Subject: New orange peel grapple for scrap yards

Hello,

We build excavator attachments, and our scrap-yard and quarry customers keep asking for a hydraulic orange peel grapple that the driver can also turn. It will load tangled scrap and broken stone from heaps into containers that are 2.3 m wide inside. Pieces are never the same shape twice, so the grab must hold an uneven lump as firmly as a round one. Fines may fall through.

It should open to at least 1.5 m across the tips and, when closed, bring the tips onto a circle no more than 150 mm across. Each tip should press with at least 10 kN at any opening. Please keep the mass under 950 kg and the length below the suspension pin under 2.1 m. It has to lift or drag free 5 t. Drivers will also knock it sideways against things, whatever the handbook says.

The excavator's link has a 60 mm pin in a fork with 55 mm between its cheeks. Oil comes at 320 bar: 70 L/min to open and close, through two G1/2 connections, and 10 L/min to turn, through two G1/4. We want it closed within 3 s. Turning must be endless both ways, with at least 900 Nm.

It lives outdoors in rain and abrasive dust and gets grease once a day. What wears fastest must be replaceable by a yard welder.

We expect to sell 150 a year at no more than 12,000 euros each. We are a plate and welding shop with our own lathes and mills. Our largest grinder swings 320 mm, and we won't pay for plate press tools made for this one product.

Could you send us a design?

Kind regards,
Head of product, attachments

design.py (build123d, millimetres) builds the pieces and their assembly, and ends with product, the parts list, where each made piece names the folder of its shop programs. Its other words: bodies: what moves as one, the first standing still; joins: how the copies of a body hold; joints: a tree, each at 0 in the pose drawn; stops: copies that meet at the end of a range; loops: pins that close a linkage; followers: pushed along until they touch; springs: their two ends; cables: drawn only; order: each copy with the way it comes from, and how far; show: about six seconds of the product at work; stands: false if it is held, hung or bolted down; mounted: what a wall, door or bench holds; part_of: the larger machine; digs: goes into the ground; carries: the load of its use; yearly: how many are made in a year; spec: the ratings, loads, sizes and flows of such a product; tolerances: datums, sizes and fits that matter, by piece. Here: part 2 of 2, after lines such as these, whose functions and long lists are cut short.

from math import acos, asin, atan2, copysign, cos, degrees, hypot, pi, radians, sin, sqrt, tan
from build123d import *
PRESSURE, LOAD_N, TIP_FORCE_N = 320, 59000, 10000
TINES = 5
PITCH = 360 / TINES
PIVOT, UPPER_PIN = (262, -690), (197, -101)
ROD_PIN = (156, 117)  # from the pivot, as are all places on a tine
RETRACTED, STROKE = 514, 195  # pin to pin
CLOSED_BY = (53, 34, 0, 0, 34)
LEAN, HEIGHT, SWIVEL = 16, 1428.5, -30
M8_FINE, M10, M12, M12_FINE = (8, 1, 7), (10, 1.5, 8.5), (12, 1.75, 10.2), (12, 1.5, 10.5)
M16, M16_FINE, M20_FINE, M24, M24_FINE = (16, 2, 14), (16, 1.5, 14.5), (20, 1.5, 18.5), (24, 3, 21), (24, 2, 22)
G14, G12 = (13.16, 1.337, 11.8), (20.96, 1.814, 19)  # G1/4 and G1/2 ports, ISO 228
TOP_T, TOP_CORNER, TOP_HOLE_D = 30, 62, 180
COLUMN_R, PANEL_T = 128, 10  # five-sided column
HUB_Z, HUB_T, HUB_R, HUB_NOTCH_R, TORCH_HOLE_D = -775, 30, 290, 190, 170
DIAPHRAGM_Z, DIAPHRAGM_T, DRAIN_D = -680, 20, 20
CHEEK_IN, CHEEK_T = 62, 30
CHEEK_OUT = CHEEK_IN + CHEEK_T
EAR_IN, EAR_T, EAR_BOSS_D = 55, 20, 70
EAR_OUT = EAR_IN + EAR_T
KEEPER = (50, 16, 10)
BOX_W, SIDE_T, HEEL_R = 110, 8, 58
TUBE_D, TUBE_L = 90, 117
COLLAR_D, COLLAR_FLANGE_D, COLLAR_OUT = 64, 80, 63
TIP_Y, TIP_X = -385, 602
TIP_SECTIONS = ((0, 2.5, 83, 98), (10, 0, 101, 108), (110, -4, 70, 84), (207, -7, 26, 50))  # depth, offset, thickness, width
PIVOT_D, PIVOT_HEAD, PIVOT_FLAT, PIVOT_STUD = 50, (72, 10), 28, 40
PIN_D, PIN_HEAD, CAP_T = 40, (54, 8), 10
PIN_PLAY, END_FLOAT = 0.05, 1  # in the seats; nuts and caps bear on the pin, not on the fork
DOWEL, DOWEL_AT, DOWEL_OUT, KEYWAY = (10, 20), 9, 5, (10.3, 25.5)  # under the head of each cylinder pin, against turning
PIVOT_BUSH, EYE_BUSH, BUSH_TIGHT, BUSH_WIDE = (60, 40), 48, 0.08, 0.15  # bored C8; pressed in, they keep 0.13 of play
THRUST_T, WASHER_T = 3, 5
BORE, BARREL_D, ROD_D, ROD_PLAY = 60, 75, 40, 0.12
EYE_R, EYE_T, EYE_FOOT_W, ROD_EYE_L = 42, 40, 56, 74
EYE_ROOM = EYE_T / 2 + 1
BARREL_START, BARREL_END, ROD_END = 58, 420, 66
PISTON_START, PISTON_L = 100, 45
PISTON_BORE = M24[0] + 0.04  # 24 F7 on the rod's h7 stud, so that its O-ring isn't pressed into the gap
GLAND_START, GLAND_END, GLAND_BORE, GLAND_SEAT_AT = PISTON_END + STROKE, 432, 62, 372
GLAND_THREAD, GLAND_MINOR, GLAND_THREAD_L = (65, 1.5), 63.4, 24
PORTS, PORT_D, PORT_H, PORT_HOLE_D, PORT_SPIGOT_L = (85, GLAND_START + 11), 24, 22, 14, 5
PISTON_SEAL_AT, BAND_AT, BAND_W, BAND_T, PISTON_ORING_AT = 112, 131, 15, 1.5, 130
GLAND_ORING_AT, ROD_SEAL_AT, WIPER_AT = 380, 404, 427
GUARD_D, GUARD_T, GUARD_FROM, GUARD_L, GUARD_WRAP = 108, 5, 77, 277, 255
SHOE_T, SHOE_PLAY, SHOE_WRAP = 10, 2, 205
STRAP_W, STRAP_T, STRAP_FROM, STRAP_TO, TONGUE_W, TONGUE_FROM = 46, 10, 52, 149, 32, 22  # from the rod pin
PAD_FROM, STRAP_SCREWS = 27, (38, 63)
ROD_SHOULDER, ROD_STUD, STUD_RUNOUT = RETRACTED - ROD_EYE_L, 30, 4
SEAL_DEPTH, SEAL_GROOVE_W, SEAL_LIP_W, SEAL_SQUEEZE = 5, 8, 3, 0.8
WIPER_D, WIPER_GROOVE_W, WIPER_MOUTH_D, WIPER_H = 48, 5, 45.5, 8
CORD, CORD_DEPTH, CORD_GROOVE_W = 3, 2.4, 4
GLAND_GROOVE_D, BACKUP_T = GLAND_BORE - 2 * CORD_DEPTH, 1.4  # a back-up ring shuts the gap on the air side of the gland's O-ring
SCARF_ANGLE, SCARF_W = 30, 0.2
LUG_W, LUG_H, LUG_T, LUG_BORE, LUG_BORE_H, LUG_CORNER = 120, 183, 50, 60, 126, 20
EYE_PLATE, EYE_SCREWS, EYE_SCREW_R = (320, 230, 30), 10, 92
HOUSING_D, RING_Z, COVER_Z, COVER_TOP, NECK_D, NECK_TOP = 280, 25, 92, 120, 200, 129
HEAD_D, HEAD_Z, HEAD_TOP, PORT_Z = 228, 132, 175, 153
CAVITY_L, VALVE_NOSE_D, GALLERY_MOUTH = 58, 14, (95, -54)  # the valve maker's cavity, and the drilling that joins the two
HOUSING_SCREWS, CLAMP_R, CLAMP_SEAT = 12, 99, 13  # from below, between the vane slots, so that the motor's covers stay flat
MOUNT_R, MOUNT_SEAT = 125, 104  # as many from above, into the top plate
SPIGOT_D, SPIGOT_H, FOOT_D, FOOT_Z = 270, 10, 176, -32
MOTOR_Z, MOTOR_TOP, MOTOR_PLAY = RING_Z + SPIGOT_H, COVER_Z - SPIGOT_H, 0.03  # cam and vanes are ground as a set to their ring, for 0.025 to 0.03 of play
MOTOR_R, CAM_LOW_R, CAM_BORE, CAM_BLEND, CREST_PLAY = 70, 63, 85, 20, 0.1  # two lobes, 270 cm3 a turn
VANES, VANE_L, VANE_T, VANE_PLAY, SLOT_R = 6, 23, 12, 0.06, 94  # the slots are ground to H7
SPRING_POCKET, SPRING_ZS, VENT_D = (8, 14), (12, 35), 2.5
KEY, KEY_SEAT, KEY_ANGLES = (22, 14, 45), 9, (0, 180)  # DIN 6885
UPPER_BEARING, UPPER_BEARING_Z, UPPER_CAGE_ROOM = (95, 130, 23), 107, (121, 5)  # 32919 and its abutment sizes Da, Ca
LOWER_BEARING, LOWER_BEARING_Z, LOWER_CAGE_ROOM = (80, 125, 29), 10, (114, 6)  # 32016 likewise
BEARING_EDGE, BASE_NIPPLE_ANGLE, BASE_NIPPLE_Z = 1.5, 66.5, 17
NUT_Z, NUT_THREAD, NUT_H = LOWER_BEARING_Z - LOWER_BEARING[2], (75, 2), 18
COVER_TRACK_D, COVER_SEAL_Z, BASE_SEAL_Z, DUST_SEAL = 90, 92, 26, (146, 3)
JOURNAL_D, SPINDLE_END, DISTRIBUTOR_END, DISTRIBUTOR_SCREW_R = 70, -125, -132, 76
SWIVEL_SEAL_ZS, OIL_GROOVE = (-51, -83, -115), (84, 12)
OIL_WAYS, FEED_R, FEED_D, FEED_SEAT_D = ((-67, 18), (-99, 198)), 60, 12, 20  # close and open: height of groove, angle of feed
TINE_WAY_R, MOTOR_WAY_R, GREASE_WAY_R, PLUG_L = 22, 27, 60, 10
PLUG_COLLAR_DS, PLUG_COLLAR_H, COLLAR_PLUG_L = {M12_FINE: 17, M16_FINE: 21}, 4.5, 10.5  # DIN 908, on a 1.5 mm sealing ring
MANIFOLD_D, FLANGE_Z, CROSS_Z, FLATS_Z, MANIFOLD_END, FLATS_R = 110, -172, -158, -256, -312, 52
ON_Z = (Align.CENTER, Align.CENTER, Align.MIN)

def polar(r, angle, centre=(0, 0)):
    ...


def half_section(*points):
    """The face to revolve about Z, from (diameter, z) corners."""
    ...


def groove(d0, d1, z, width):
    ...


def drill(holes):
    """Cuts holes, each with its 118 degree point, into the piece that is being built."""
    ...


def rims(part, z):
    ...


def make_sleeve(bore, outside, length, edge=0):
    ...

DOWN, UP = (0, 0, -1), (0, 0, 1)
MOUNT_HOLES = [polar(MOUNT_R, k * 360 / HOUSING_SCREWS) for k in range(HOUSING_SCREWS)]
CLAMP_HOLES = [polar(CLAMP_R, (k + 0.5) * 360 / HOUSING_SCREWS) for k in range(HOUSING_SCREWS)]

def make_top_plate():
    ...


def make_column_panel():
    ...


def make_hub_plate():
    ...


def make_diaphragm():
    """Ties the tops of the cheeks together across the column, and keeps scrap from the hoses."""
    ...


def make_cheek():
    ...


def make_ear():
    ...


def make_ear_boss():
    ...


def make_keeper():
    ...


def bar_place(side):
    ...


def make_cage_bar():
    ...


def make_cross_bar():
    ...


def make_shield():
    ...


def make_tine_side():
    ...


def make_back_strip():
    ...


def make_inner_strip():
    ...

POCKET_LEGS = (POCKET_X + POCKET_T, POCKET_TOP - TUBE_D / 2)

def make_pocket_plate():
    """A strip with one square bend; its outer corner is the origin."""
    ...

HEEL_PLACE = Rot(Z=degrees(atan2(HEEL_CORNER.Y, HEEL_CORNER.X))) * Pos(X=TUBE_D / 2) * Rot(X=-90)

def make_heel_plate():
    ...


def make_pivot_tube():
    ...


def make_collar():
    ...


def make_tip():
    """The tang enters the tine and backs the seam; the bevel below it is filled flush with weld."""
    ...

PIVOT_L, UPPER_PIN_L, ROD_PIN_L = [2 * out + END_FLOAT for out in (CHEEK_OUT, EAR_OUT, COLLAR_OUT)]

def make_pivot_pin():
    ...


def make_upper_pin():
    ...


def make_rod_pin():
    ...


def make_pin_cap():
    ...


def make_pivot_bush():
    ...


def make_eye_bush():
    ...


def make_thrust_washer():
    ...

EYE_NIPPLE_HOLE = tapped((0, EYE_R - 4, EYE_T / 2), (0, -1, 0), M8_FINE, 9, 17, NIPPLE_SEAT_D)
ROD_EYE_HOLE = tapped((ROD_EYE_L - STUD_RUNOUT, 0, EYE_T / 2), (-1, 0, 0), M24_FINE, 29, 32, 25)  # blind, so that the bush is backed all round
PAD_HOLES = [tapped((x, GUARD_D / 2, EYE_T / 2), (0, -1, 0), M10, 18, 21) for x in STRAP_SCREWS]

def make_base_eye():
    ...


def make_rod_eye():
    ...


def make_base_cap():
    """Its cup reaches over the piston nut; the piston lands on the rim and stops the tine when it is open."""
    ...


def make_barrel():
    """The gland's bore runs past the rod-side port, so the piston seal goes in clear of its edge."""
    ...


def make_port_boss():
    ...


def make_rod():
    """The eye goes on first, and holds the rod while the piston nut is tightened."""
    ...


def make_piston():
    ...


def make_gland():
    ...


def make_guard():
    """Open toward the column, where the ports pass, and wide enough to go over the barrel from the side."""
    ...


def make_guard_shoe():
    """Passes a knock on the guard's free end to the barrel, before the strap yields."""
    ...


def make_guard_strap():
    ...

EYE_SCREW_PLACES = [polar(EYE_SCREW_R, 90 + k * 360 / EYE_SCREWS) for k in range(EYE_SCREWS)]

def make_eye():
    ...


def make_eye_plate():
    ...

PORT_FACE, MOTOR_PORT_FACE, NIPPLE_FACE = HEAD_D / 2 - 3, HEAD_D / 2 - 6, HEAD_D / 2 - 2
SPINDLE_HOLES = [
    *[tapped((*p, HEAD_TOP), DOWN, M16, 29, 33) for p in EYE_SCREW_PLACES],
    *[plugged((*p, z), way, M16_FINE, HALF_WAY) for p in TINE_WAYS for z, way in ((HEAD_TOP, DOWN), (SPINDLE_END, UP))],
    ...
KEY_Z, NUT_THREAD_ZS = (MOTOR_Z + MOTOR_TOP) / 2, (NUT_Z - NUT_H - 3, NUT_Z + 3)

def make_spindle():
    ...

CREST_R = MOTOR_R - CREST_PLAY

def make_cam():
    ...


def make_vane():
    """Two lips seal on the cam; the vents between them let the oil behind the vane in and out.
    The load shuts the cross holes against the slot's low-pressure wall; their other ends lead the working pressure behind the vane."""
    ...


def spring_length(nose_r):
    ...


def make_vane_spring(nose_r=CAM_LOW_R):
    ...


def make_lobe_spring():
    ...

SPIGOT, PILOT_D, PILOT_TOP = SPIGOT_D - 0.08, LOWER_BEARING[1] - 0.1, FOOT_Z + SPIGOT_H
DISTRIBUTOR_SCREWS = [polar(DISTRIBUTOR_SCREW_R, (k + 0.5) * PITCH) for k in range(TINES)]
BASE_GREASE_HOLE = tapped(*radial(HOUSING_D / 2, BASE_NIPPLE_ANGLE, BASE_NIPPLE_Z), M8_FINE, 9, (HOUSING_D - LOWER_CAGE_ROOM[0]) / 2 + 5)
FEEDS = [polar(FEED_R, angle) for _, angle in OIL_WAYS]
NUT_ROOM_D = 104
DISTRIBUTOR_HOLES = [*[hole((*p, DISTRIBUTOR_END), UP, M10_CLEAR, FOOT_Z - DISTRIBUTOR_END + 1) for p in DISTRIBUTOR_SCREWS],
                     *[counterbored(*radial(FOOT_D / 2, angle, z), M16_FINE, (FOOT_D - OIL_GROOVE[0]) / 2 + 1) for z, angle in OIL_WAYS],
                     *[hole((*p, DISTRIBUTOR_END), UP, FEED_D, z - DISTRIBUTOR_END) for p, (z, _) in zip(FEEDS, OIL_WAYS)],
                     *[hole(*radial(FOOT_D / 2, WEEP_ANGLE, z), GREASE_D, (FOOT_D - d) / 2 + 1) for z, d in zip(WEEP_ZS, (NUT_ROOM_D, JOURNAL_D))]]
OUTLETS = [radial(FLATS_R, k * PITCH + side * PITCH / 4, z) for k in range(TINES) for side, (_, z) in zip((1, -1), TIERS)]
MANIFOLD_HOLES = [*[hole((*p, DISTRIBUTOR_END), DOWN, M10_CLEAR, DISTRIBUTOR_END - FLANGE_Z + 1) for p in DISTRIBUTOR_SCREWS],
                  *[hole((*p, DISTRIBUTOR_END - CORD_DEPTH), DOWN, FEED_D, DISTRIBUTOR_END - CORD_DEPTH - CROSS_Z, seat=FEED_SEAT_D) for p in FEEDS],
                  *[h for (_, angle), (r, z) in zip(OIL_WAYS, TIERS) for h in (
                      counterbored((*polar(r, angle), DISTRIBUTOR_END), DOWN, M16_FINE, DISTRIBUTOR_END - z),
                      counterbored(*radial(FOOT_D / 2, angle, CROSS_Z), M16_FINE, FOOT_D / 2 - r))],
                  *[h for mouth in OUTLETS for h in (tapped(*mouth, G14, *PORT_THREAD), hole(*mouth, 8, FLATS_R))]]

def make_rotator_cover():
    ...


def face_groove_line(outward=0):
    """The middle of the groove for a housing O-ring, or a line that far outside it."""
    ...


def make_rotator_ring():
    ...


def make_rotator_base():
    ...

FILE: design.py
def make_distributor():
    """Its pilot enters the bore of the lower bearing, and so centres it on the spindle."""
    recess_z = NUT_Z - NUT_H - 4
    with BuildPart() as block:
        revolve(half_section((JOURNAL_D, DISTRIBUTOR_END), (FOOT_D, DISTRIBUTOR_END), (FOOT_D, FOOT_Z), (PILOT_D, FOOT_Z), (PILOT_D, PILOT_TOP),
                             (NUT_ROOM_D, PILOT_TOP), (NUT_ROOM_D, recess_z), (JOURNAL_D, recess_z)), Axis.Z)
        chamfer([rims(block, z)[-1] for z in (DISTRIBUTOR_END, FOOT_Z, PILOT_TOP)], 1)
        groove(LOWER_BEARING[1] - 2 * CORD_DEPTH, LOWER_BEARING[1], FOOT_Z + SPIGOT_H / 2, CORD_GROOVE_W)
        for z in SWIVEL_SEAL_ZS:
            groove(JOURNAL_D - 1, JOURNAL_D + 2 * SEAL_DEPTH, z, SEAL_GROOVE_W)
        for z, _ in OIL_WAYS:
            groove(JOURNAL_D - 1, OIL_GROOVE[0], z, OIL_GROOVE[1])
        drill(DISTRIBUTOR_HOLES)
    return block.part


def manifold_flats():
    with BuildSketch() as flats:
        RegularPolygon(FLATS_R, 2 * TINES, major_radius=False)
    return flats.sketch


def make_manifold():
    with BuildPart() as block:
        revolve(half_section((0, FLATS_Z), (MANIFOLD_D, FLATS_Z), (MANIFOLD_D, FLANGE_Z), (FOOT_D, FLANGE_Z), (FOOT_D, DISTRIBUTOR_END),
                             (0, DISTRIBUTOR_END)), Axis.Z)
        chamfer([rims(block, z)[-1] for z in (FLANGE_Z, DISTRIBUTOR_END)], 1)
        extrude(Pos(Z=MANIFOLD_END) * manifold_flats(), FLATS_Z - MANIFOLD_END)
        drill(MANIFOLD_HOLES)
    return block.part


# ---------------------------------------------------------------- bought parts

def make_revolved(*points):
    with BuildPart() as part:
        revolve(half_section(*points), Axis.Z)
    return part.part


def make_seal(root, lip):
    half = (SEAL_GROOVE_W - 0.3) / 2
    return make_revolved((root, -half), (lip, -SEAL_LIP_W / 2), (lip, SEAL_LIP_W / 2), (root, half))


def make_wiper():
    half, lip, top = (WIPER_GROOVE_W - 0.3) / 2, ROD_D - SEAL_SQUEEZE, WIPER_H - WIPER_GROOVE_W / 2
    return make_revolved((ROD_D + 1, -half), (WIPER_D, -half), (WIPER_D, half), (WIPER_MOUTH_D - 0.5, half), (lip + 2, top), (lip, top), (ROD_D + 1, 0))


def make_shaft_seal(d):
    return make_seal(d + 2 * SEAL_DEPTH, d - 2 * SEAL_SQUEEZE)


def make_wear_band():
    with BuildPart() as band:
        revolve(half_section((BORE - 2 * BAND_T, 0), (BORE - 0.06, 0), (BORE - 0.06, BAND_W), (BORE - 2 * BAND_T, BAND_W)), Axis.Z, 355)
    return band.part


def make_oring(bore, cord=CORD):
    with BuildPart() as ring:
        Torus((bore + cord) / 2, cord / 2)
    return ring.part


def make_housing_oring():
    """A plain round O-ring, as it lies in its groove."""
    line = face_groove_line()
    with BuildPart() as ring:
        with BuildSketch(Plane(line @ 0, z_dir=line % 0)):
            RegularPolygon(CORD / 2, 8, major_radius=False, rotation=22.5)
        sweep(path=line)
    return ring.part


def make_backup_ring():
    """It opens at its scarf cut to go over the gland; in the groove the two ends overlap."""
    with BuildPart() as ring:
        add(make_sleeve(GLAND_GROOVE_D, GLAND_BORE, BACKUP_T))
        with BuildSketch(Plane.YZ):
            with Locations((0, BACKUP_T / 2)):
                Rectangle(4 * BACKUP_T, SCARF_W, rotation=SCARF_ANGLE)
        extrude(amount=GLAND_BORE, mode=Mode.SUBTRACT)
    return ring.part


def make_bearing(bore, outside, width):
    """Cone and cup of a tapered roller bearing; the cup's back is z = 0."""
    small, large, cup_h = outside - 16, outside - 8, 0.78 * width  # rollers and cage are part of the cone
    return (make_revolved((bore, 0), (small - 0.1, 0), (large - 0.1, cup_h), (large - 6, width), (bore + 2 * BEARING_EDGE, width),
                          (bore, width - BEARING_EDGE)),
            make_revolved((small, 0), (outside - 2, 0), (outside, 1), (outside, cup_h), (large, cup_h)))


def make_cap_screw(d, length):
    head, key = {10: (16, 8), 12: (18, 10), 16: (24, 14)}[d]
    with BuildPart() as screw:
        revolve(half_section((0, -length), (d - 1.2, -length), (d, 0.6 - length), (d, 0), (head, 0), (head, 0.9 * d), (head - 0.2 * d, d), (0, d)), Axis.Z)
        with BuildSketch(Plane.XY.offset(d)):
            RegularPolygon(key / 2, 6, major_radius=False)
        extrude(amount=-0.55 * d, mode=Mode.SUBTRACT)
    return screw.part


def make_countersunk_screw(d, length):
    with BuildPart() as screw:
        revolve(half_section((0, -length), (d, -length), (d, -0.62 * d), (2.24 * d, 0), (0, 0)), Axis.Z)
        with BuildSketch():
            RegularPolygon({10: 3, 12: 4}[d], 6, major_radius=False)
        extrude(amount=-0.38 * d, mode=Mode.SUBTRACT)
    return screw.part


def make_dowel():
    with BuildPart() as dowel:
        Cylinder(DOWEL[0] / 2, DOWEL[1], align=ON_Z)
        chamfer(dowel.edges().filter_by(GeomType.CIRCLE), 1)
    return dowel.part


def make_lock_nut():
    with BuildPart() as nut:
        with BuildSketch():
            RegularPolygon(18, 6, major_radius=False)
        extrude(amount=21.5)
        revolve(half_section((0, 0), (36, 0), (42, 2.2), (42, 19.3), (36, 21.5), (0, 21.5)), Axis.Z, mode=Mode.INTERSECT)
        revolve(half_section((0, 21.5), (33.8, 21.5), (33.8, 26), (28.8, 28.7), (0, 28.7)), Axis.Z)
        Hole(M24[0] / 2)
    return nut.part


def make_shaft_nut():
    with BuildPart() as nut:
        add(make_sleeve(NUT_THREAD[0], 98, NUT_H, 2))
        with PolarLocations(49, 4):
            Box(7, 8, NUT_H, align=ON_Z, mode=Mode.SUBTRACT)
    return nut.part


def make_key():
    with BuildPart() as key:
        with BuildSketch():
            SlotOverall(KEY[2], KEY[0], rotation=90)
        extrude(amount=KEY[1])
    return key.part


def make_socket_plug(d):
    with BuildPart() as plug:
        Cylinder(d / 2, PLUG_L, align=(Align.CENTER, Align.CENTER, Align.MAX))
        with BuildSketch():
            RegularPolygon(d / 4, 6, major_radius=False)
        extrude(amount=-5, mode=Mode.SUBTRACT)
    return plug.part


def make_collar_plug(size):
    d, collar_d, collar_h = size[0], PLUG_COLLAR_DS[size], PLUG_COLLAR_H
    with BuildPart() as plug:  # plug and sealing ring are one piece
        revolve(half_section((0, -COLLAR_PLUG_L), (d, -COLLAR_PLUG_L), (d, 0), (collar_d, 0), (collar_d, collar_h), (0, collar_h)), Axis.Z)
        with BuildSketch(Plane.XY.offset(collar_h)):
            RegularPolygon(d / 4, 6, major_radius=False)
        extrude(amount=-7.5, mode=Mode.SUBTRACT)
    return plug.part


STUD_L, NIPPLE_STUD_L, FERRULE_END, ELBOW_H = 12, 6, 40, 18


def make_fitting(d, length, flats, height):
    """A threaded stud under a hexagon."""
    with BuildPart() as fitting:
        with BuildSketch():
            RegularPolygon(flats / 2, 6, major_radius=False)
        extrude(amount=height)
        Cylinder(d / 2, length, align=(Align.CENTER, Align.CENTER, Align.MAX))
    return fitting.part


def make_relief_valve():
    with BuildPart() as valve:
        add(make_fitting(M20_FINE[0], STUD_L, 24, 14))
        for d, length in ((16, CAVITY_L - 2), (VALVE_NOSE_D - 0.05, CAVITY_L + 10)):
            Cylinder(d / 2, length, align=(Align.CENTER, Align.CENTER, Align.MAX))
    return valve.part


def make_nipple():
    with BuildPart() as nipple:
        add(make_fitting(M8_FINE[0], NIPPLE_STUD_L, 9, 3))
        revolve(half_section((0, 3), (4.5, 3), (4.5, 6), (6.5, 7.5), (4.5, 10), (0, 10)), Axis.Z)
    return nipple.part


def make_hose_end():
    with BuildPart() as end:  # adaptor with its sealing ring, swivel nut and crimped ferrule are one piece, here and in the elbow
        add(make_fitting(G14[0], STUD_L, 19, 8))
        Cylinder(9, FERRULE_END, align=ON_Z)
        Hole(3.5)
    return end.part

def make_hose_elbow():
    with BuildPart() as elbow:
        add(make_fitting(G14[0], STUD_L, 19, 8))
        Cylinder(8, ELBOW_H, align=ON_Z)
        with Locations(Plane.YZ * Pos(0, ELBOW_H)):
            Sphere(9.5)
            Cylinder(9, FERRULE_END, align=ON_Z)
            Cylinder(3.5, FERRULE_END, align=ON_Z, mode=Mode.SUBTRACT)
        with Locations((0, 0, -STUD_L)):
            Cylinder(3, STUD_L + ELBOW_H + 2, align=ON_Z, mode=Mode.SUBTRACT)
    return elbow.part


# ---------------------------------------------------------------- places

def rod_pin_at(closed_by):
    return polar(hypot(*ROD_PIN), degrees(atan2(ROD_PIN[1], ROD_PIN[0])) - closed_by, PIVOT)


def reach(closed_by):
    """From the upper pin to the rod pin."""
    return Vector(rod_pin_at(closed_by)) - Vector(UPPER_PIN)


FRAME = Pos(Z=HEIGHT) * Rot(Y=-LEAN)
HANGER = FRAME * Rot(Z=SWIVEL)
FIFTHS = [FRAME * Rot(Z=k * PITCH) for k in range(TINES)]
PLANES = [fifth * Rot(X=90) for fifth in FIFTHS]  # x is r, y is z
TINE_PLACES = [plane * Pos(PIVOT) * Rot(Z=-a) for plane, a in zip(PLANES, CLOSED_BY)]
BARRELS = [plane * Pos(UPPER_PIN) * Rot(Z=degrees(atan2(reach(a).Y, reach(a).X))) for plane, a in zip(PLANES, CLOSED_BY)]
EXTENDED = [reach(a).length - RETRACTED for a in CLOSED_BY]
RODS = [barrel * Pos(X=out) for barrel, out in zip(BARRELS, EXTENDED)]
ROD_EYES = [rod * Pos(X=RETRACTED) * Rot(Y=180) for rod in RODS]
ALONG, FLIP = Rot(Y=90), Rot(X=180)
GUARDS = [eye * Pos(X=GUARD_FROM) * ALONG * Rot(Z=90 - GUARD_WRAP / 2) for eye in ROD_EYES]
SIDES = (Location(), FLIP)
PIVOTS, UPPER_PINS = [plane * Pos(PIVOT) for plane in PLANES], [plane * Pos(UPPER_PIN) for plane in PLANES]
ROD_PINS = [tine * Pos(ROD_PIN) * Rot(Z=60) for tine in TINE_PLACES]  # the keyways lie across the line of thrust

HEAD_PLACES, CAP_PLACES = [[p * Pos(Z=side * out + play) for pins, out in ((UPPER_PINS, EAR_OUT), (ROD_PINS, COLLAR_OUT)) for p in pins]
                           for side, play in ((-1, 0), (1, END_FLOAT))]
STRAPS = [eye * Pos(Y=GUARD_D / 2) * Rot(X=-90) for eye in ROD_EYES]
PORT_PLACES = [[barrel * Pos(s, -BARREL_D / 2) * Rot(X=90) for barrel in BARRELS] for s in PORTS]
OUTLET_PLACES = [FRAME * Plane(mouth, DOWN, -Vector(along)).location for mouth, along in OUTLETS]
NOSE_RS = [CAM_LOW_R if k % (VANES // 2) else CREST_R for k in range(VANES)]
VANE_PLACES = [HANGER * Rot(Z=k * 360 / VANES) * Pos(r, 0, MOTOR_Z + MOTOR_PLAY / 2) for k, r in enumerate(NOSE_RS)]
SPRING_PLACES = [(k, vane * Pos(VANE_L - SPRING_POCKET[1], 0, z) * ALONG) for k, vane in enumerate(VANE_PLACES) for z in SPRING_ZS]
LOW_SPRINGS, LOBE_SPRINGS = [[(k, p) for k, p in SPRING_PLACES if NOSE_RS[k] == r] for r in (CAM_LOW_R, CREST_R)]


def mouths(thread, holes=SPINDLE_HOLES, place=HANGER):
    """Where fittings sit in the holes of that thread."""
    return [place * Plane(h["at"], z_dir=-h["along"]).location for h in holes if h["thread"] == thread]


# The eye plate holds the taper plugs in the head's top; all other plugs tighten on a collar
COVERED, UNCOVERED = [[h for h in SPINDLE_HOLES if (h["at"].Z == HEAD_TOP) == top] for top in (True, False)]
LARGE_PLUGS, SMALL_PLUGS, GALLERY_PLUG = mouths(M16_FINE, COVERED), mouths(M12_FINE, COVERED), mouths(M12_FINE, UNCOVERED)[0]
COLLAR_PLUGS = mouths(M16_FINE, UNCOVERED) + mouths(M16_FINE, DISTRIBUTOR_HOLES + MANIFOLD_HOLES, FRAME)
ROTATOR_NIPPLES = mouths(M8_FINE) + mouths(M8_FINE, [BASE_GREASE_HOLE], FRAME)

if __name__ == "__main__":
    def copies(piece, places):
        return [place * piece for place in places]

    def both(places, inner, thickness):
        """A plate on each side of a tine's middle plane."""
        return [place * Pos(Z=z) for place in places for z in (inner, -inner - thickness)]

    upper_cone, upper_cup = make_bearing(*UPPER_BEARING)
    lower_cone, lower_cup = make_bearing(*LOWER_BEARING)
    eyes = [p * Pos(Z=-EYE_T / 2) for p in BARRELS + ROD_EYES]
    assembly = Compound(children=[
        HANGER * make_spindle(),  # Spindle-1
        HANGER * Pos(Z=HEAD_TOP) * make_eye_plate(),  # Eye plate-1
        HANGER * Pos(0, LUG_T / 2, HEAD_TOP + EYE_PLATE[2]) * Rot(X=90) * make_eye(),  # Eye-1
        *copies(make_cap_screw(16, 55), [HANGER * Pos(*p, HEAD_TOP + EYE_PLATE[2]) for p in EYE_SCREW_PLACES]),  # Eye screw
        *copies(make_socket_plug(M16_FINE[0]), LARGE_PLUGS),  # Large plug
        *copies(make_socket_plug(M12_FINE[0]), SMALL_PLUGS),  # Small plug
        *copies(make_collar_plug(M16_FINE), COLLAR_PLUGS),  # Collar plug
        GALLERY_PLUG * make_collar_plug(M12_FINE),  # Gallery plug-1
        *copies(make_relief_valve(), mouths(M20_FINE)),  # Relief valve
        *copies(make_key(), [HANGER * Rot(Z=a) * Pos(0, KEY_SEAT - CAM_BORE / 2, KEY_Z) * Rot(X=90) for a in KEY_ANGLES]),  # Key
        HANGER * Pos(Z=MOTOR_Z + MOTOR_PLAY / 2) * make_cam(),  # Cam-1
        HANGER * Pos(Z=UPPER_BEARING_Z) * upper_cone,  # Upper cone-1
        HANGER * Pos(Z=UPPER_BEARING_Z) * upper_cup,  # Upper cup-1
        HANGER * Pos(Z=LOWER_BEARING_Z) * FLIP * lower_cone,  # Lower cone-1
        HANGER * Pos(Z=LOWER_BEARING_Z) * FLIP * lower_cup,  # Lower cup-1
        HANGER * Pos(Z=NUT_Z - NUT_H) * make_shaft_nut(),  # Shaft nut-1
        FRAME * make_rotator_cover(),  # Rotator cover-1
        HANGER * make_rotator_ring(),  # Rotator ring-1
        FRAME * make_rotator_base(),  # Rotator base-1
        FRAME * make_distributor(),  # Distributor-1
        FRAME * make_manifold(),  # Manifold-1
        *copies(make_vane(), VANE_PLACES),  # Vane
        *copies(make_vane_spring(), [p for _, p in LOW_SPRINGS]),  # Vane spring
        *copies(make_lobe_spring(), [p for _, p in LOBE_SPRINGS]),  # Lobe spring
        FRAME * Pos(Z=NECK_TOP) * make_oring(132, 7),  # Dust seal-1
        FRAME * Pos(Z=COVER_SEAL_Z) * make_shaft_seal(COVER_TRACK_D),  # Cover seal-1
        FRAME * Pos(Z=BASE_SEAL_Z) * make_shaft_seal(LOWER_BEARING[0]),  # Base seal-1
        *copies(make_shaft_seal(JOURNAL_D), [FRAME * Pos(Z=z) for z in SWIVEL_SEAL_ZS]),  # Swivel seal
        *copies(make_housing_oring(), [HANGER * Pos(Z=z) for z in (MOTOR_TOP - CORD_DEPTH / 2, MOTOR_Z + CORD_DEPTH / 2)]),  # Housing O-ring
        FRAME * Pos(Z=FOOT_Z + SPIGOT_H / 2) * make_oring(120),  # Pilot O-ring-1
        *copies(make_oring(14), [FRAME * Pos(*p, DISTRIBUTOR_END - CORD_DEPTH / 2) for p in FEEDS]),  # Feed O-ring
        *copies(make_cap_screw(12, 90), [FRAME * Pos(*p, CLAMP_SEAT) * FLIP for p in CLAMP_HOLES]),  # Housing screw
        *copies(make_cap_screw(12, 120), [FRAME * Pos(*p, MOUNT_SEAT) for p in MOUNT_HOLES]),  # Mounting screw
        *copies(make_cap_screw(10, 160), [FRAME * Pos(*p, FLANGE_Z) * FLIP for p in DISTRIBUTOR_SCREWS]),  # Distributor screw
        FRAME * Pos(Z=-TOP_T) * make_top_plate(),  # Top plate-1
        FRAME * Pos(Z=HUB_Z - HUB_T) * make_hub_plate(),  # Hub plate-1
        FRAME * Pos(Z=DIAPHRAGM_Z) * make_diaphragm(),  # Diaphragm-1
        *copies(make_column_panel(), [p * Plane.YZ.offset(COLUMN_R - PANEL_T).location for p in FIFTHS]),  # Column panel
        *copies(make_cheek(), both(PLANES, CHEEK_IN, CHEEK_T)),  # Cheek
        *copies(make_keeper(), [p * Pos(0, -PIVOT_FLAT - 0.5 - KEEPER[1] / 2, -CHEEK_OUT - KEEPER[2]) for p in PIVOTS]),  # Keeper
        *copies(make_ear(), both(PLANES, EAR_IN, EAR_T)),  # Ear
        *copies(make_ear_boss(), [p * side * Pos(Z=EYE_ROOM) for p in UPPER_PINS for side in SIDES]),  # Ear boss
        *copies(make_cage_bar(), [p * bar_place(side) for p in FIFTHS for side in (-1, 1)]),  # Cage bar
        *copies(make_cross_bar(), FIFTHS),  # Cross bar
        *copies(make_shield(), [p * Rot(Z=PITCH / 2) for p in FIFTHS]),  # Shield
        *copies(make_tine_side(), both(TINE_PLACES, BOX_W / 2 - SIDE_T, SIDE_T)),  # Tine side
        *copies(make_back_strip(), TINE_PLACES),  # Back strip
        *copies(make_inner_strip(), TINE_PLACES),  # Inner strip
        *copies(make_pocket_plate(), [p * Pos(POCKET_LEGS[0], TUBE_D / 2) for p in TINE_PLACES]),  # Pocket plate
        *copies(make_heel_plate(), [p * HEEL_PLACE for p in TINE_PLACES]),  # Heel plate
        *copies(make_pivot_tube(), [p * Pos(Z=-TUBE_L / 2) for p in TINE_PLACES]),  # Pivot tube
        *copies(make_collar(), [p * side * Pos(Z=EYE_ROOM) for p in ROD_PINS for side in SIDES]),  # Collar
        *copies(make_tip(), [p * Pos(TIP_X, TIP_Y) * Rot(X=-90) for p in TINE_PLACES]),  # Tip
        *copies(make_pivot_bush(), [p * side * Pos(Z=TUBE_L / 2 - PIVOT_BUSH[1]) for p in TINE_PLACES for side in SIDES]),  # Pivot bush
        *copies(make_thrust_washer(), [p * side * Pos(Z=CHEEK_IN - THRUST_T) for p in PIVOTS for side in SIDES]),  # Thrust washer
        *copies(make_pivot_pin(), [p * Pos(Z=-CHEEK_OUT) for p in PIVOTS]),  # Pivot pin
        *copies(make_sleeve(25, 72, WASHER_T), [p * Pos(Z=CHEEK_OUT + END_FLOAT) for p in PIVOTS]),  # Pivot washer
        *copies(make_lock_nut(), [p * Pos(Z=CHEEK_OUT + END_FLOAT + WASHER_T) for p in PIVOTS]),  # Pivot nut
        *copies(make_upper_pin(), HEAD_PLACES[:TINES]),  # Upper pin
        *copies(make_rod_pin(), HEAD_PLACES[TINES:]),  # Rod pin
        *copies(make_dowel(), [p * Pos(PIN_D / 2 + DOWEL_OUT - DOWEL[1], 0, DOWEL_AT) * ALONG for p in HEAD_PLACES]),  # Dowel
        *copies(make_pin_cap(), CAP_PLACES),  # Pin cap
        *copies(make_countersunk_screw(12, 30), [p * Pos(Z=CAP_T - 0.06) for p in CAP_PLACES]),  # Cap screw
        *copies(make_base_eye(), eyes[:TINES]),  # Base eye
        *copies(make_rod_eye(), eyes[TINES:]),  # Rod eye
        *copies(make_eye_bush(), eyes),  # Eye bush
        *copies(make_base_cap(), [p * ALONG for p in BARRELS]),  # Base cap
        *copies(make_barrel(), [p * ALONG for p in BARRELS]),  # Barrel
        *copies(make_port_boss(), PORT_PLACES[0] + PORT_PLACES[1]),  # Port boss
        *copies(make_gland(), [p * ALONG for p in BARRELS]),  # Gland
        *copies(make_oring(57), [p * ALONG * Pos(Z=GLAND_ORING_AT) for p in BARRELS]),  # Gland O-ring
        *copies(make_backup_ring(), [p * ALONG * Pos(Z=GLAND_ORING_AT + CORD_GROOVE_W / 2) for p in BARRELS]),  # Back-up ring
        *copies(make_shaft_seal(ROD_D), [p * ALONG * Pos(Z=ROD_SEAL_AT) for p in BARRELS]),  # Rod seal
        *copies(make_wiper(), [p * ALONG * Pos(Z=WIPER_AT) for p in BARRELS]),  # Wiper
        *copies(make_rod(), [p * ALONG for p in RODS]),  # Rod
        *copies(make_piston(), [p * ALONG for p in RODS]),  # Piston
        *copies(make_seal(BORE - 2 * SEAL_DEPTH, BORE + 2 * SEAL_SQUEEZE), [p * ALONG * Pos(Z=PISTON_SEAL_AT) for p in RODS]),  # Piston seal
        *copies(make_wear_band(), [p * ALONG * Pos(Z=BAND_AT - BAND_W / 2) for p in RODS]),  # Wear band
        *copies(make_oring(M24[0] - 0.5), [p * ALONG * Pos(Z=PISTON_ORING_AT) for p in RODS]),  # Piston O-ring
        *copies(make_lock_nut(), [p * ALONG * Pos(Z=PISTON_START) * FLIP for p in RODS]),  # Piston nut
        *copies(make_guard(), GUARDS),  # Guard
        *copies(make_guard_shoe(), [p * Pos(Z=GUARD_L - SHOE_T) * Rot(Z=(GUARD_WRAP - SHOE_WRAP) / 2) for p in GUARDS]),  # Guard shoe
        *copies(make_guard_strap(), STRAPS),  # Guard strap
        *copies(make_countersunk_screw(10, 25), [p * Pos(x, 0, STRAP_T) for p in STRAPS for x in STRAP_SCREWS]),  # Guard screw
        *copies(make_nipple(), [*[p * Pos(EYE_NIPPLE_HOLE["at"]) * Rot(X=-90) for p in eyes],
                                *[p * Pos(Z=-CHEEK_OUT - PIVOT_HEAD[1]) * FLIP for p in PIVOTS], *ROTATOR_NIPPLES]),  # Grease nipple
        *copies(make_hose_elbow(), [p * Pos(Z=PORT_H) for p in PORT_PLACES[0]] + OUTLET_PLACES),  # Hose elbow
        *copies(make_hose_end(), [p * Pos(Z=PORT_H) for p in PORT_PLACES[1]]),  # Hose end
    ])


# ---------------------------------------------------------------- product

def at(place, *point):
    return list((place * Pos(*point)).position) if point else list(place.position)


def way(place, *direction):
    return list(((place * Pos(*direction)).position - place.position).normalized())


def named(piece, count, first=0):
    return [f"{piece}-{first + n + 1}" for n in range(count)]


def pair(piece, k):
    return named(piece, 2, 2 * k)


def put(names, place=None, direction=UP, travel=60):
    return {"put": [names] if isinstance(names, str) else names, **({"from": way(place, *direction), "travel": travel} if place else {})}


def screw_in(names, places, travel=15):
    return [put(name, place, UP, travel) for name, place in zip(names, places)]


def over_shield(name, fifth, along):
    """The way in through the gap above a shield, and then along the upper pin."""
    moves = ((0, along, 0), (*polar(250, copysign(PITCH / 2, along)), 100))
    return {"put": [name], "path": [list(Vector(at(fifth, *move)) - fifth.position) for move in moves]}

def thread(size, start, end, male=True):
    return {"male": male, "d": size[0], "pitch": size[1], "from": list(start), "to": list(end)}


def threads_of(holes):
    return [thread(h["thread"], h["at"], h["at"] + h["along"] * h["thread_l"], False) for h in holes if h["thread"]]


def made(name, material, finish, **more):
    return {name: {"folder": name.lower().replace(" ", "_"), "material": material, "finish": finish, **more}}


def bought(name, what, material="free-cutting steel 11SMnPb30", finish="zinc steel", **more):
    return {name: {"bought": what, "material": material, "finish": finish, **more}}


def seal(name, what):
    return bought(name, what, "rubber NBR", "black rubber")


def stud(size, length):
    return [thread(size, (0, 0, 0), (0, 0, -length))]


S355, WEAR, ALLOY, CASE, BRONZE, IRON = ("structural steel S355", "wear steel 450 HB", "alloy steel 42CrMo4",
                                         "case-hardening steel 16MnCr5", "phosphor bronze", "ductile iron")
BROWN, BLUE = "#96583a paint", "#1c62ac paint"
OUT, IN = (1, 0, 0), (-1, 0, 0)
EACH = range(TINES)

pieces = {}

for entry in (
    *[made(name, S355, BROWN) for name in ("Eye", "Top plate", "Hub plate", "Cheek", "Keeper", "Cage bar", "Cross bar", "Shield",
                                           "Pocket plate", "Pivot tube", "Heel plate", "Collar", "Guard", "Guard shoe", "Guard strap")],
    *[made(name, S355, BLUE) for name in ("Eye plate", "Column panel", "Diaphragm", "Ear", "Ear boss", "Base eye", "Base cap", "Port boss")],
    *[made(name, WEAR, BROWN) for name in ("Tine side", "Back strip", "Inner strip")],
    made("Tip", "cast steel G26CrMo4", BROWN),
    *[made(name, ALLOY, BROWN) for name in ("Rotator cover", "Rotator ring", "Rotator base", "Pivot pin", "Upper pin", "Rod pin", "Pin cap")],
    *[made(name, BRONZE, "bronze") for name in ("Pivot bush", "Eye bush", "Thrust washer")],
    *[made(name, CASE, "steel") for name in ("Cam", "Vane")],
    *[made(name, "spring steel", "steel") for name in ("Vane spring", "Lobe spring")],
    made("Spindle", ALLOY, BROWN), made("Distributor", S355, BLUE), made("Manifold", S355, BLUE), made("Piston", IRON, "steel"),
    made("Barrel", S355, BLUE, threads=[thread(GLAND_THREAD, (0, 0, BARREL_END), (0, 0, BARREL_END - GLAND_THREAD_L), False)]),
    made("Gland", IRON, BLUE, threads=[thread(GLAND_THREAD, (0, 0, BARREL_END - 5), (0, 0, BARREL_END - GLAND_THREAD_L + 1))]),
    made("Rod", ALLOY, "chrome", threads=[thread(M24, (0, 0, ROD_END), (0, 0, PISTON_START + 5)),
                                          thread(M24_FINE, (0, 0, ROD_SHOULDER + ROD_STUD), (0, 0, ROD_SHOULDER + STUD_RUNOUT))]),
    made("Rod eye", S355, BROWN, threads=threads_of([ROD_EYE_HOLE, *PAD_HOLES])),
    {name: {"bought": what, "finish": "black zinc flake"} for name, what in (  # class 12.9
        ("Eye screw", "ISO4762 M16x55"), ("Housing screw", "ISO4762 M12x90"), ("Mounting screw", "ISO4762 M12x120"),
        ("Distributor screw", "ISO4762 M10x160"), ("Cap screw", "ISO10642 M12x30"), ("Guard screw", "ISO10642 M10x25"))},
    {name: {"bought": what} for name, what in (  # O-rings are NBR 90
        ("Dowel", "ISO2338 10x20"), ("Pivot nut", "ISO7040 M24"), ("Piston nut", "ISO7040 M24"), ("Dust seal", "ORING 132x7"),
        ("Pilot O-ring", "ORING 120x3"), ("Feed O-ring", "ORING 14x3"), ("Gland O-ring", "ORING 57x3"),
        ("Piston O-ring", "ORING 23.5x3"))},
    bought("Pivot washer", "large washer ISO 7093 M24", "mild steel S235"),
    bought("Key", "parallel key DIN 6885 A 22 x 14 x 45", "steel C45", "steel"),
    *[bought(f"{end} {ring}", f"tapered roller bearing {size}", "bearing steel 100Cr6", "steel")
      for end, size in (("Upper", 32919), ("Lower", 32016)) for ring in ("cone", "cup")],
    bought("Shaft nut", "self-locking shaft nut M75x2, 98 x 18", "steel C45", threads=[thread(NUT_THREAD, (0, 0, 0), (0, 0, NUT_H), False)]),
    bought("Large plug", "socket plug DIN 906 M16x1.5", threads=stud(M16_FINE, PLUG_L)),
    bought("Small plug", "socket plug DIN 906 M12x1.5", threads=stud(M12_FINE, PLUG_L)),
    bought("Collar plug", "collar plug DIN 908 M16x1.5 with sealing ring", threads=stud(M16_FINE, COLLAR_PLUG_L)),
    bought("Gallery plug", "collar plug DIN 908 M12x1.5 with sealing ring", threads=stud(M12_FINE, COLLAR_PLUG_L)),
    bought("Relief valve", "relief cartridge M20x1.5 with reverse check, 40 l/min, set to 340 bar", threads=stud(M20_FINE, STUD_L)),
    bought("Grease nipple", "grease nipple DIN 71412 M8x1", threads=stud(M8_FINE, NIPPLE_STUD_L)),
    bought("Hose end", "straight swivel hose end G1/4, DN8, 350 bar", threads=stud(G14, STUD_L)),
    bought("Hose elbow", "adjustable elbow hose end G1/4, DN8, 350 bar", threads=stud(G14, STUD_L)),
    bought("Wear band", "split guide band 57 x 60 x 15", "PTFE", "brown plastic", flexible=True),
    bought("Back-up ring", "scarf-cut back-up ring 57.2 x 62 x 1.4", "PTFE", "white plastic", flexible=True),
    seal("Housing O-ring", "O-ring 220 x 3, NBR 90"),
    seal("Piston seal", "double-acting piston seal, housing 60 x 50 x 8, 400 bar"), seal("Rod seal", "rod seal, housing 40 x 50 x 8, 400 bar"),
    seal("Wiper", "wiper ring, housing 40 x 48 x 5"), seal("Swivel seal", "double-acting rotary seal, housing 70 x 80 x 8, 350 bar"),
    seal("Cover seal", "rotary seal, housing 90 x 100 x 8, 350 bar"), seal("Base seal", "rotary seal, housing 80 x 90 x 8, 350 bar"),
):
    pieces.update(entry)

VANE_SPRINGS = [(f"{piece}-{n + 1}", k, place) for piece, places in (("Vane spring", LOW_SPRINGS), ("Lobe spring", LOBE_SPRINGS))
                for n, (k, place) in enumerate(places)]
HEAD_NIPPLE, FOOT_NIPPLE = named("Grease nipple", 2, 3 * TINES)
SPINDLE_PLUGS, FOOT_PLUGS = [*named("Large plug", 2), *named("Small plug", 5), "Gallery plug-1", *named("Collar plug", 2)], named("Collar plug", 6, 2)
# Thrust washers are captive but free to creep round; they are listed with the frame
bodies = {"hanger": ["Spindle-1", "Eye plate-1", "Eye-1", "Key-1", "Key-2", "Cam-1", "Upper cone-1", "Lower cone-1", "Shaft nut-1", HEAD_NIPPLE,
                     *named("Eye screw", EYE_SCREWS), *SPINDLE_PLUGS, *named("Relief valve", 2)],
          "frame": ["Top plate-1", "Hub plate-1", "Diaphragm-1", "Rotator cover-1", "Rotator ring-1", "Rotator base-1", "Distributor-1", "Manifold-1",
                    "Upper cup-1", "Lower cup-1", "Dust seal-1", "Cover seal-1", "Base seal-1", *named("Swivel seal", 3), *named("Housing O-ring", 2),
                    "Pilot O-ring-1", *named("Feed O-ring", 2), *FOOT_PLUGS, FOOT_NIPPLE,
                    *named("Housing screw", len(CLAMP_HOLES)), *named("Mounting screw", len(MOUNT_HOLES)), *[name for name, _, _ in VANE_SPRINGS],
                    *named("Hose elbow", 2 * TINES, TINES), *named("Grease nipple", TINES, 2 * TINES),
                    *[name for piece in ("Distributor screw", "Column panel", "Keeper", "Cross bar", "Shield", "Pivot pin", "Pivot washer", "Pivot nut",
                                         "Upper pin", "Dowel", "Pin cap", "Cap screw") for name in named(piece, TINES)],
                    *[name for piece in ("Cheek", "Ear", "Ear boss", "Cage bar", "Thrust washer") for name in named(piece, 2 * TINES)]]}
joins = [["Eye-1", "Eye plate-1", "weld"], ["Upper cone-1", "Spindle-1", "press"], ["Lower cone-1", "Spindle-1", "press"],
         ["Upper cup-1", "Rotator cover-1", "press"], ["Lower cup-1", "Rotator base-1", "press"]]
# Oil behind the vanes turns the frame without end, and brakes it when the excavator's valve is shut
joints = [{"name": "rotate", "type": "hinge", "on": "hanger", "moves": "frame", "at": at(FRAME), "axis": way(FRAME, *UP), "holds_by": "load"}]
stops, loops, followers, cables, groups = [], [], [], [], []
frame_steps, cage_steps, fitting_steps = [], [], []

for k, vane in enumerate(VANE_PLACES):
    name = f"vane {k + 1}"
    bodies[name] = [f"Vane-{k + 1}"]
    joints.append({"name": name, "type": "slide", "on": "frame", "moves": name, "at": at(vane), "axis": way(vane, *OUT),
                   "range": [CAM_LOW_R - NOSE_RS[k], CREST_R - NOSE_RS[k]]})
    followers.append({"joint": name, "between": [f"Vane-{k + 1}", "Cam-1"], "toward": -1})

for k in EACH:
    n, far, after = k + 1, k + 1 + TINES, (k + 1) % TINES
    tine, barrel, rod, fifth, plane = f"tine {n}", f"barrel {n}", f"rod {n}", FIFTHS[k], PLANES[k]
    sides, collars, bushes, cheeks, ears, bosses, bars = [pair(p, k) for p in ("Tine side", "Collar", "Pivot bush", "Cheek", "Ear", "Ear boss", "Cage bar")]
    back, inner, pocket, heel, tube, tip, panel = [f"{p}-{n}" for p in ("Back strip", "Inner strip", "Pocket plate", "Heel plate", "Pivot tube", "Tip", "Column panel")]
    bodies[tine] = [*sides, *collars, *bushes, back, inner, pocket, heel, tube, tip, f"Rod pin-{n}", f"Dowel-{far}", f"Pin cap-{far}", f"Cap screw-{far}"]
    bodies[barrel] = [f"{p}-{n}" for p in ("Barrel", "Base cap", "Base eye", "Eye bush", "Grease nipple", "Port boss", "Gland", "Gland O-ring",
                                           "Back-up ring", "Rod seal", "Wiper", "Hose elbow", "Hose end")] + [f"Port boss-{far}"]
    bodies[rod] = [f"{p}-{n}" for p in ("Rod", "Piston", "Piston seal", "Wear band", "Piston O-ring", "Piston nut", "Rod eye", "Guard",
                                        "Guard shoe", "Guard strap")] + [f"Eye bush-{far}", f"Grease nipple-{far}", *pair("Guard screw", k)]

    # MAG welds: V seams at the column's corners, the tips and the base caps, fillets elsewhere; the toes at the cheeks' tops are ground
    # Weld metal is not drawn, so the V seams stand open
    welds = [(panel, "Hub plate-1"), (panel, "Diaphragm-1"), (panel, "Top plate-1"), (panel, f"Column panel-{after + 1}"), (cheeks[1], f"Keeper-{n}"),
             *[(c, other) for c in cheeks for other in (panel, "Hub plate-1")], *[(e, other) for e in ears for other in (panel, "Top plate-1")],
             *zip(ears, bosses), *zip(bars, cheeks), *[(b, other) for b in bars for other in ("Top plate-1", f"Cross bar-{n}")],
             (f"Shield-{n}", bars[1]), (f"Shield-{n}", pair("Cage bar", after)[0]),
             *[(s, other) for s in sides for other in (back, inner, pocket, heel, tube, tip)], *zip(sides, collars),
             (tip, back), (tip, inner), (pocket, back), (pocket, tube), (heel, tube), (heel, inner),
             (f"Base eye-{n}", f"Base cap-{n}"), *[(f"Barrel-{n}", other) for other in (f"Base cap-{n}", f"Port boss-{n}", f"Port boss-{far}")],
             (f"Guard-{n}", f"Guard strap-{n}"), (f"Guard-{n}", f"Guard shoe-{n}")]
    joins += [[a, b, "weld"] for a, b in welds]
    joins += [[a, b, "press"] for a, b in ((bushes[0], tube), (bushes[1], tube), (f"Eye bush-{n}", f"Base eye-{n}"), (f"Eye bush-{far}", f"Rod eye-{n}"),
                                           (f"Dowel-{n}", f"Upper pin-{n}"), (f"Dowel-{far}", f"Rod pin-{n}"))]

    # The rod drives tine and barrel through the loop: the tine swings 60 degrees, the barrel 5
    across, travel = way(plane, *UP), [-EXTENDED[k], STROKE - EXTENDED[k]]
    joints += [{"name": tine, "type": "hinge", "on": "frame", "moves": tine, "at": at(PIVOTS[k]), "axis": across},
               {"name": barrel, "type": "hinge", "on": "frame", "moves": barrel, "at": at(UPPER_PINS[k]), "axis": across},
               {"name": rod, "type": "slide", "on": barrel, "moves": rod, "at": at(BARRELS[k], GLAND_END, 0, 0), "axis": way(BARRELS[k], *OUT),
                "range": travel, "holds_by": [f"Piston seal-{n}", f"Barrel-{n}"]}]
    loops.append({"between": [rod, tine], "at": at(ROD_PINS[k]), "axis": across})
    stops += [{"joint": rod, "at": travel[0], "between": [f"Piston-{n}", f"Base cap-{n}"]}, {"joint": rod, "at": travel[1], "between": [f"Piston-{n}", f"Gland-{n}"]}]

    # Compact two-wire hoses, DN8, 350 bar, least bend radius 55, in wear sleeves; they are connected last, each through its own window
    elbow, end = PORT_PLACES[0][k] * Pos(0, 0, PORT_H + ELBOW_H) * ALONG, PORT_PLACES[1][k] * Pos(Z=PORT_H)
    for outlet, port, (t, z) in zip(OUTLET_PLACES[2 * k:], (elbow, end), ((10, -400), (-10, -510))):
        cables.append({"d": 15, "finish": "black rubber", "through": [
            ["frame", at(outlet, FERRULE_END, 0, ELBOW_H), way(outlet, *OUT)], ["frame", at(fifth, COLUMN_R, t, z), way(fifth, *OUT)],
            [barrel, at(port, 0, 0, FERRULE_END), way(port, *DOWN)]]})

    frame_steps += [put(panel, fifth, OUT)]
    cage_steps += [put(bars[0], fifth, (1, -0.2, 0), 150), put(bars[1], fifth, (1, 0.2, 0), 150), put(f"Cross bar-{n}", fifth, OUT)]
    groups += [
        {"group": tine, "steps": [
            put(sides[1]), put(tube, plane), put(inner, TINE_PLACES[k], (-1, -1, 0)), put([pocket, heel], plane, UP, 110), put(sides[0], plane),
            put(back, TINE_PLACES[k], (1, 1, 0)), put(collars[0], plane), put(collars[1], plane, DOWN), put(tip, TINE_PLACES[k], (0, -1, 0)),
            put(bushes[0], plane), put(bushes[1], plane, DOWN)]},
        {"group": f"gland {n}", "steps": [put(f"Gland-{n}"), *[put(f"{p}-{n}", BARRELS[k], IN, 100) for p in ("Back-up ring", "Gland O-ring", "Rod seal")],
                                          put(f"Wiper-{n}", BARRELS[k], OUT, 20)]},
        {"group": f"piston {n}", "steps": [put(f"Piston-{n}"), put(f"Piston seal-{n}", RODS[k], IN, 20),
                                           *[put(f"{p}-{n}", RODS[k], OUT, 30) for p in ("Wear band", "Piston O-ring")]]},
        {"group": f"rod eye {n}", "steps": [put(f"Rod eye-{n}"), put(f"Eye bush-{far}", plane), put(f"Grease nipple-{far}", RODS[k], (0, 1, 0), 20)]},
        {"group": rod, "steps": [put(f"Rod-{n}"), put(f"@rod eye {n}", RODS[k], OUT), put(f"@gland {n}", RODS[k], IN, 400),
                                 put(f"@piston {n}", RODS[k], IN, 90), put(f"Piston nut-{n}", RODS[k], IN)]},
        {"group": f"guard {n}", "steps": [put(f"Guard-{n}"), put(f"Guard shoe-{n}", RODS[k], IN, 15), put(f"Guard strap-{n}", STRAPS[k])]},
        {"group": f"cylinder {n}", "steps": [
            put(f"Barrel-{n}"), put([f"Port boss-{n}", f"Port boss-{far}"], BARRELS[k], (0, -1, 0), 20), put(f"Base cap-{n}", BARRELS[k], IN),
            put(f"Base eye-{n}", BARRELS[k], IN, 20), put(f"Eye bush-{n}", plane), put(f"Grease nipple-{n}", BARRELS[k], (0, 1, 0), 20),
            put(f"@{rod}", RODS[k], OUT, 380), put([f"Hose elbow-{n}", f"Hose end-{n}"], BARRELS[k], (0, -1, 0), 20),
            put(f"@guard {n}", STRAPS[k], UP, 100), put(pair("Guard screw", k), STRAPS[k], UP, 30)]},
        *[{"group": f"{pin.lower()} {n}", "steps": [put(f"{pin}-{n}"), put(f"Dowel-{m}", HEAD_PLACES[m - 1], OUT, 20)]}
          for pin, m in (("Upper pin", n), ("Rod pin", far))]]
    fitting_steps += [
        put(f"@cylinder {n}", BARRELS[k], OUT, 800), over_shield(f"@upper pin {n}", fifth, UPPER_PIN_L + 2), over_shield(f"Pin cap-{n}", fifth, -40),
        over_shield(f"Cap screw-{n}", fifth, -40), put(f"@{tine}", RODS[k], OUT, 300), put(pair("Thrust washer", k), fifth, DOWN, 180),
        put(f"Pivot pin-{n}", plane, DOWN, PIVOT_L + PIVOT_STUD + 2), put(f"Pivot washer-{n}", plane, UP, 45), put(f"Pivot nut-{n}", plane, UP, 40),
        put(f"Grease nipple-{far + TINES}", plane, DOWN, 10), put(f"@rod pin {n}", plane, DOWN, ROD_PIN_L + 2), put(f"Pin cap-{far}", plane, UP, 15),
        put(f"Cap screw-{far}", plane, UP, 35)]

lug_steps = [step for k in EACH for step in (
    put(pair("Cheek", k), FIFTHS[k], OUT, 200), put(f"Keeper-{k + 1}", PLANES[k], DOWN, 15),
    put(pair("Ear", k), FIFTHS[k], OUT, 150), put(pair("Ear boss", k), FIFTHS[k], OUT, 120))]
groups += [
    {"group": "cover", "steps": [put("Rotator cover-1"), put("Upper cup-1", FRAME), put("Cover seal-1", FRAME, DOWN, 20), put("Dust seal-1", FRAME)]},
    # Grease keeps the O-rings in their grooves
    {"group": "ring", "steps": [put("Rotator ring-1"), put("Housing O-ring-1", FRAME, UP, 15), put("Housing O-ring-2", FRAME, DOWN, 15)]},
    {"group": "base", "steps": [put("Rotator base-1"), put("Lower cup-1", FRAME, DOWN), put("Base seal-1", FRAME, UP, 20)]},
    {"group": "distributor", "steps": [put("Distributor-1"), *[put(name, FRAME, UP, 100) for name in named("Swivel seal", 3)[::-1]],
                                       put("Pilot O-ring-1", FRAME, UP, 15), *screw_in(FOOT_PLUGS[:2], COLLAR_PLUGS[2:], 20)]},
    {"group": "manifold", "steps": [put("Manifold-1"), *screw_in(FOOT_PLUGS[2:], COLLAR_PLUGS[4:], 20), put(named("Feed O-ring", 2), FRAME, UP, 10)]},
    *[{"group": f"vane {k + 1}", "steps": [put(f"Vane-{k + 1}"), put([name for name, v, _ in VANE_SPRINGS if v == k], vane, OUT, 25)]}
      for k, vane in enumerate(VANE_PLACES)],
    # Tapered roller bearings come apart: the cups are already in cover and base, and the cones are pressed on with the spindle's head on the anvil
    {"group": "rotator", "steps": [
        put("Spindle-1"), *screw_in(SPINDLE_PLUGS, [*LARGE_PLUGS, *SMALL_PLUGS, GALLERY_PLUG, *COLLAR_PLUGS], 25),
        put("Upper cone-1", FRAME, DOWN, 260), put("@cover", FRAME, DOWN, 260),
        put("Key-1", HANGER, (0, -1, 0), 20), put("Key-2", HANGER, (0, 1, 0), 20),
        put("Cam-1", FRAME, DOWN, 210), put("@ring", FRAME, DOWN, 220), put([f"@vane {k + 1}" for k in range(VANES)], FRAME, DOWN, 210),
        put("@base", FRAME, DOWN, 160), put(named("Housing screw", len(CLAMP_HOLES)), FRAME, DOWN, 130), put("Lower cone-1", FRAME, DOWN, 140),
        put("Shaft nut-1", FRAME, DOWN, 110), put("@distributor", FRAME, DOWN, 120), put("@manifold", FRAME, DOWN, 20),
        put(named("Distributor screw", TINES), FRAME, DOWN, 170), *screw_in(named("Hose elbow", 2 * TINES, TINES), OUTLET_PLACES)]},
    {"group": "eye", "steps": [put("Eye plate-1"), put("Eye-1", FRAME)]}]

product = {
    "name": "Five-tine hydraulic orange peel grapple with rotator", "yearly": 150,
    "pieces": pieces, "bodies": bodies, "joins": joins, "joints": joints, "loops": loops, "stops": stops, "followers": followers, "cables": cables,
    "springs": [{"copy": name, "from": [f"vane {k + 1}", at(place)], "to": ["frame", at(place, 0, 0, spring_length(NOSE_RS[k]))]} for name, k, place in VANE_SPRINGS],
    "order": [*groups, put("Diaphragm-1"), *frame_steps, put("Hub plate-1", FRAME, DOWN), put("Top plate-1", FRAME), *lug_steps, *cage_steps,
              *[put(f"Shield-{k + 1}", FIFTHS[k] * Rot(Z=PITCH / 2), OUT, 300) for k in EACH],
              put("@rotator", FRAME, UP, 360), put(named("Mounting screw", len(MOUNT_HOLES)), FRAME, UP, 130),
              *screw_in(named("Relief valve", 2), mouths(M20_FINE), 80), *screw_in((HEAD_NIPPLE, FOOT_NIPPLE), ROTATOR_NIPPLES),
              put("@eye", FRAME), put(named("Eye screw", EYE_SCREWS), FRAME), *fitting_steps],
    "show": [{"move": {f"rod {k + 1}": -EXTENDED[k] for k in EACH}, "seconds": 1.2},
             {"move": {f"rod {k + 1}": STROKE - EXTENDED[k] for k in EACH}, "seconds": 1.8},
             {"move": {"rotate": 144}, "seconds": 1.8},
             {"move": {f"rod {k + 1}": -EXTENDED[k] for k in EACH}, "seconds": 1.4}],
    "stands": False, "mounted": ["Eye-1"], "part_of": "excavator", "digs": named("Tip", TINES),
    "carries": [{"on": named("Inner strip", TINES), "newtons": LOAD_N, "way": way(FRAME, *DOWN)}],
    "tolerances": {"Piston": {"features": [{"at": [PISTON_BORE / 2, 0, PISTON_SEAL_AT], "size": [-0.02, 0]}]},
                   "Rod": {"features": [{"at": [M24[0] / 2, 0, PISTON_ORING_AT], "size": "h7"}]}},
    "spec": {
        "mates": [["Spindle-1", "G1/2"], ["Spindle-1", "G1/4"]],
        "loads": [{"in": "Barrel-1", "bar": PRESSURE}],  # the other four are alike
        "work": [{"drive": f"rod {k + 1}", "by": "fluid", "rated": round(PRESSURE / 10 * pi * BORE ** 2 / 4), "out": f"tine {k + 1}", "travel": 60,
                  "newtons": round(TIP_FORCE_N * hypot(TIP_X, TIP_Y - TIP_SECTIONS[-1][0]))} for k in EACH],
        "flows": [{"of": "hydraulic oil", "bar": PRESSURE, "in": at(HANGER, side * (PORT_FACE - 20), 0, PORT_Z), "out": at(outlet, 0, 0, -20), "bore": 6}
                  for side, outlet in zip((1, -1), OUTLET_PLACES)]},
}
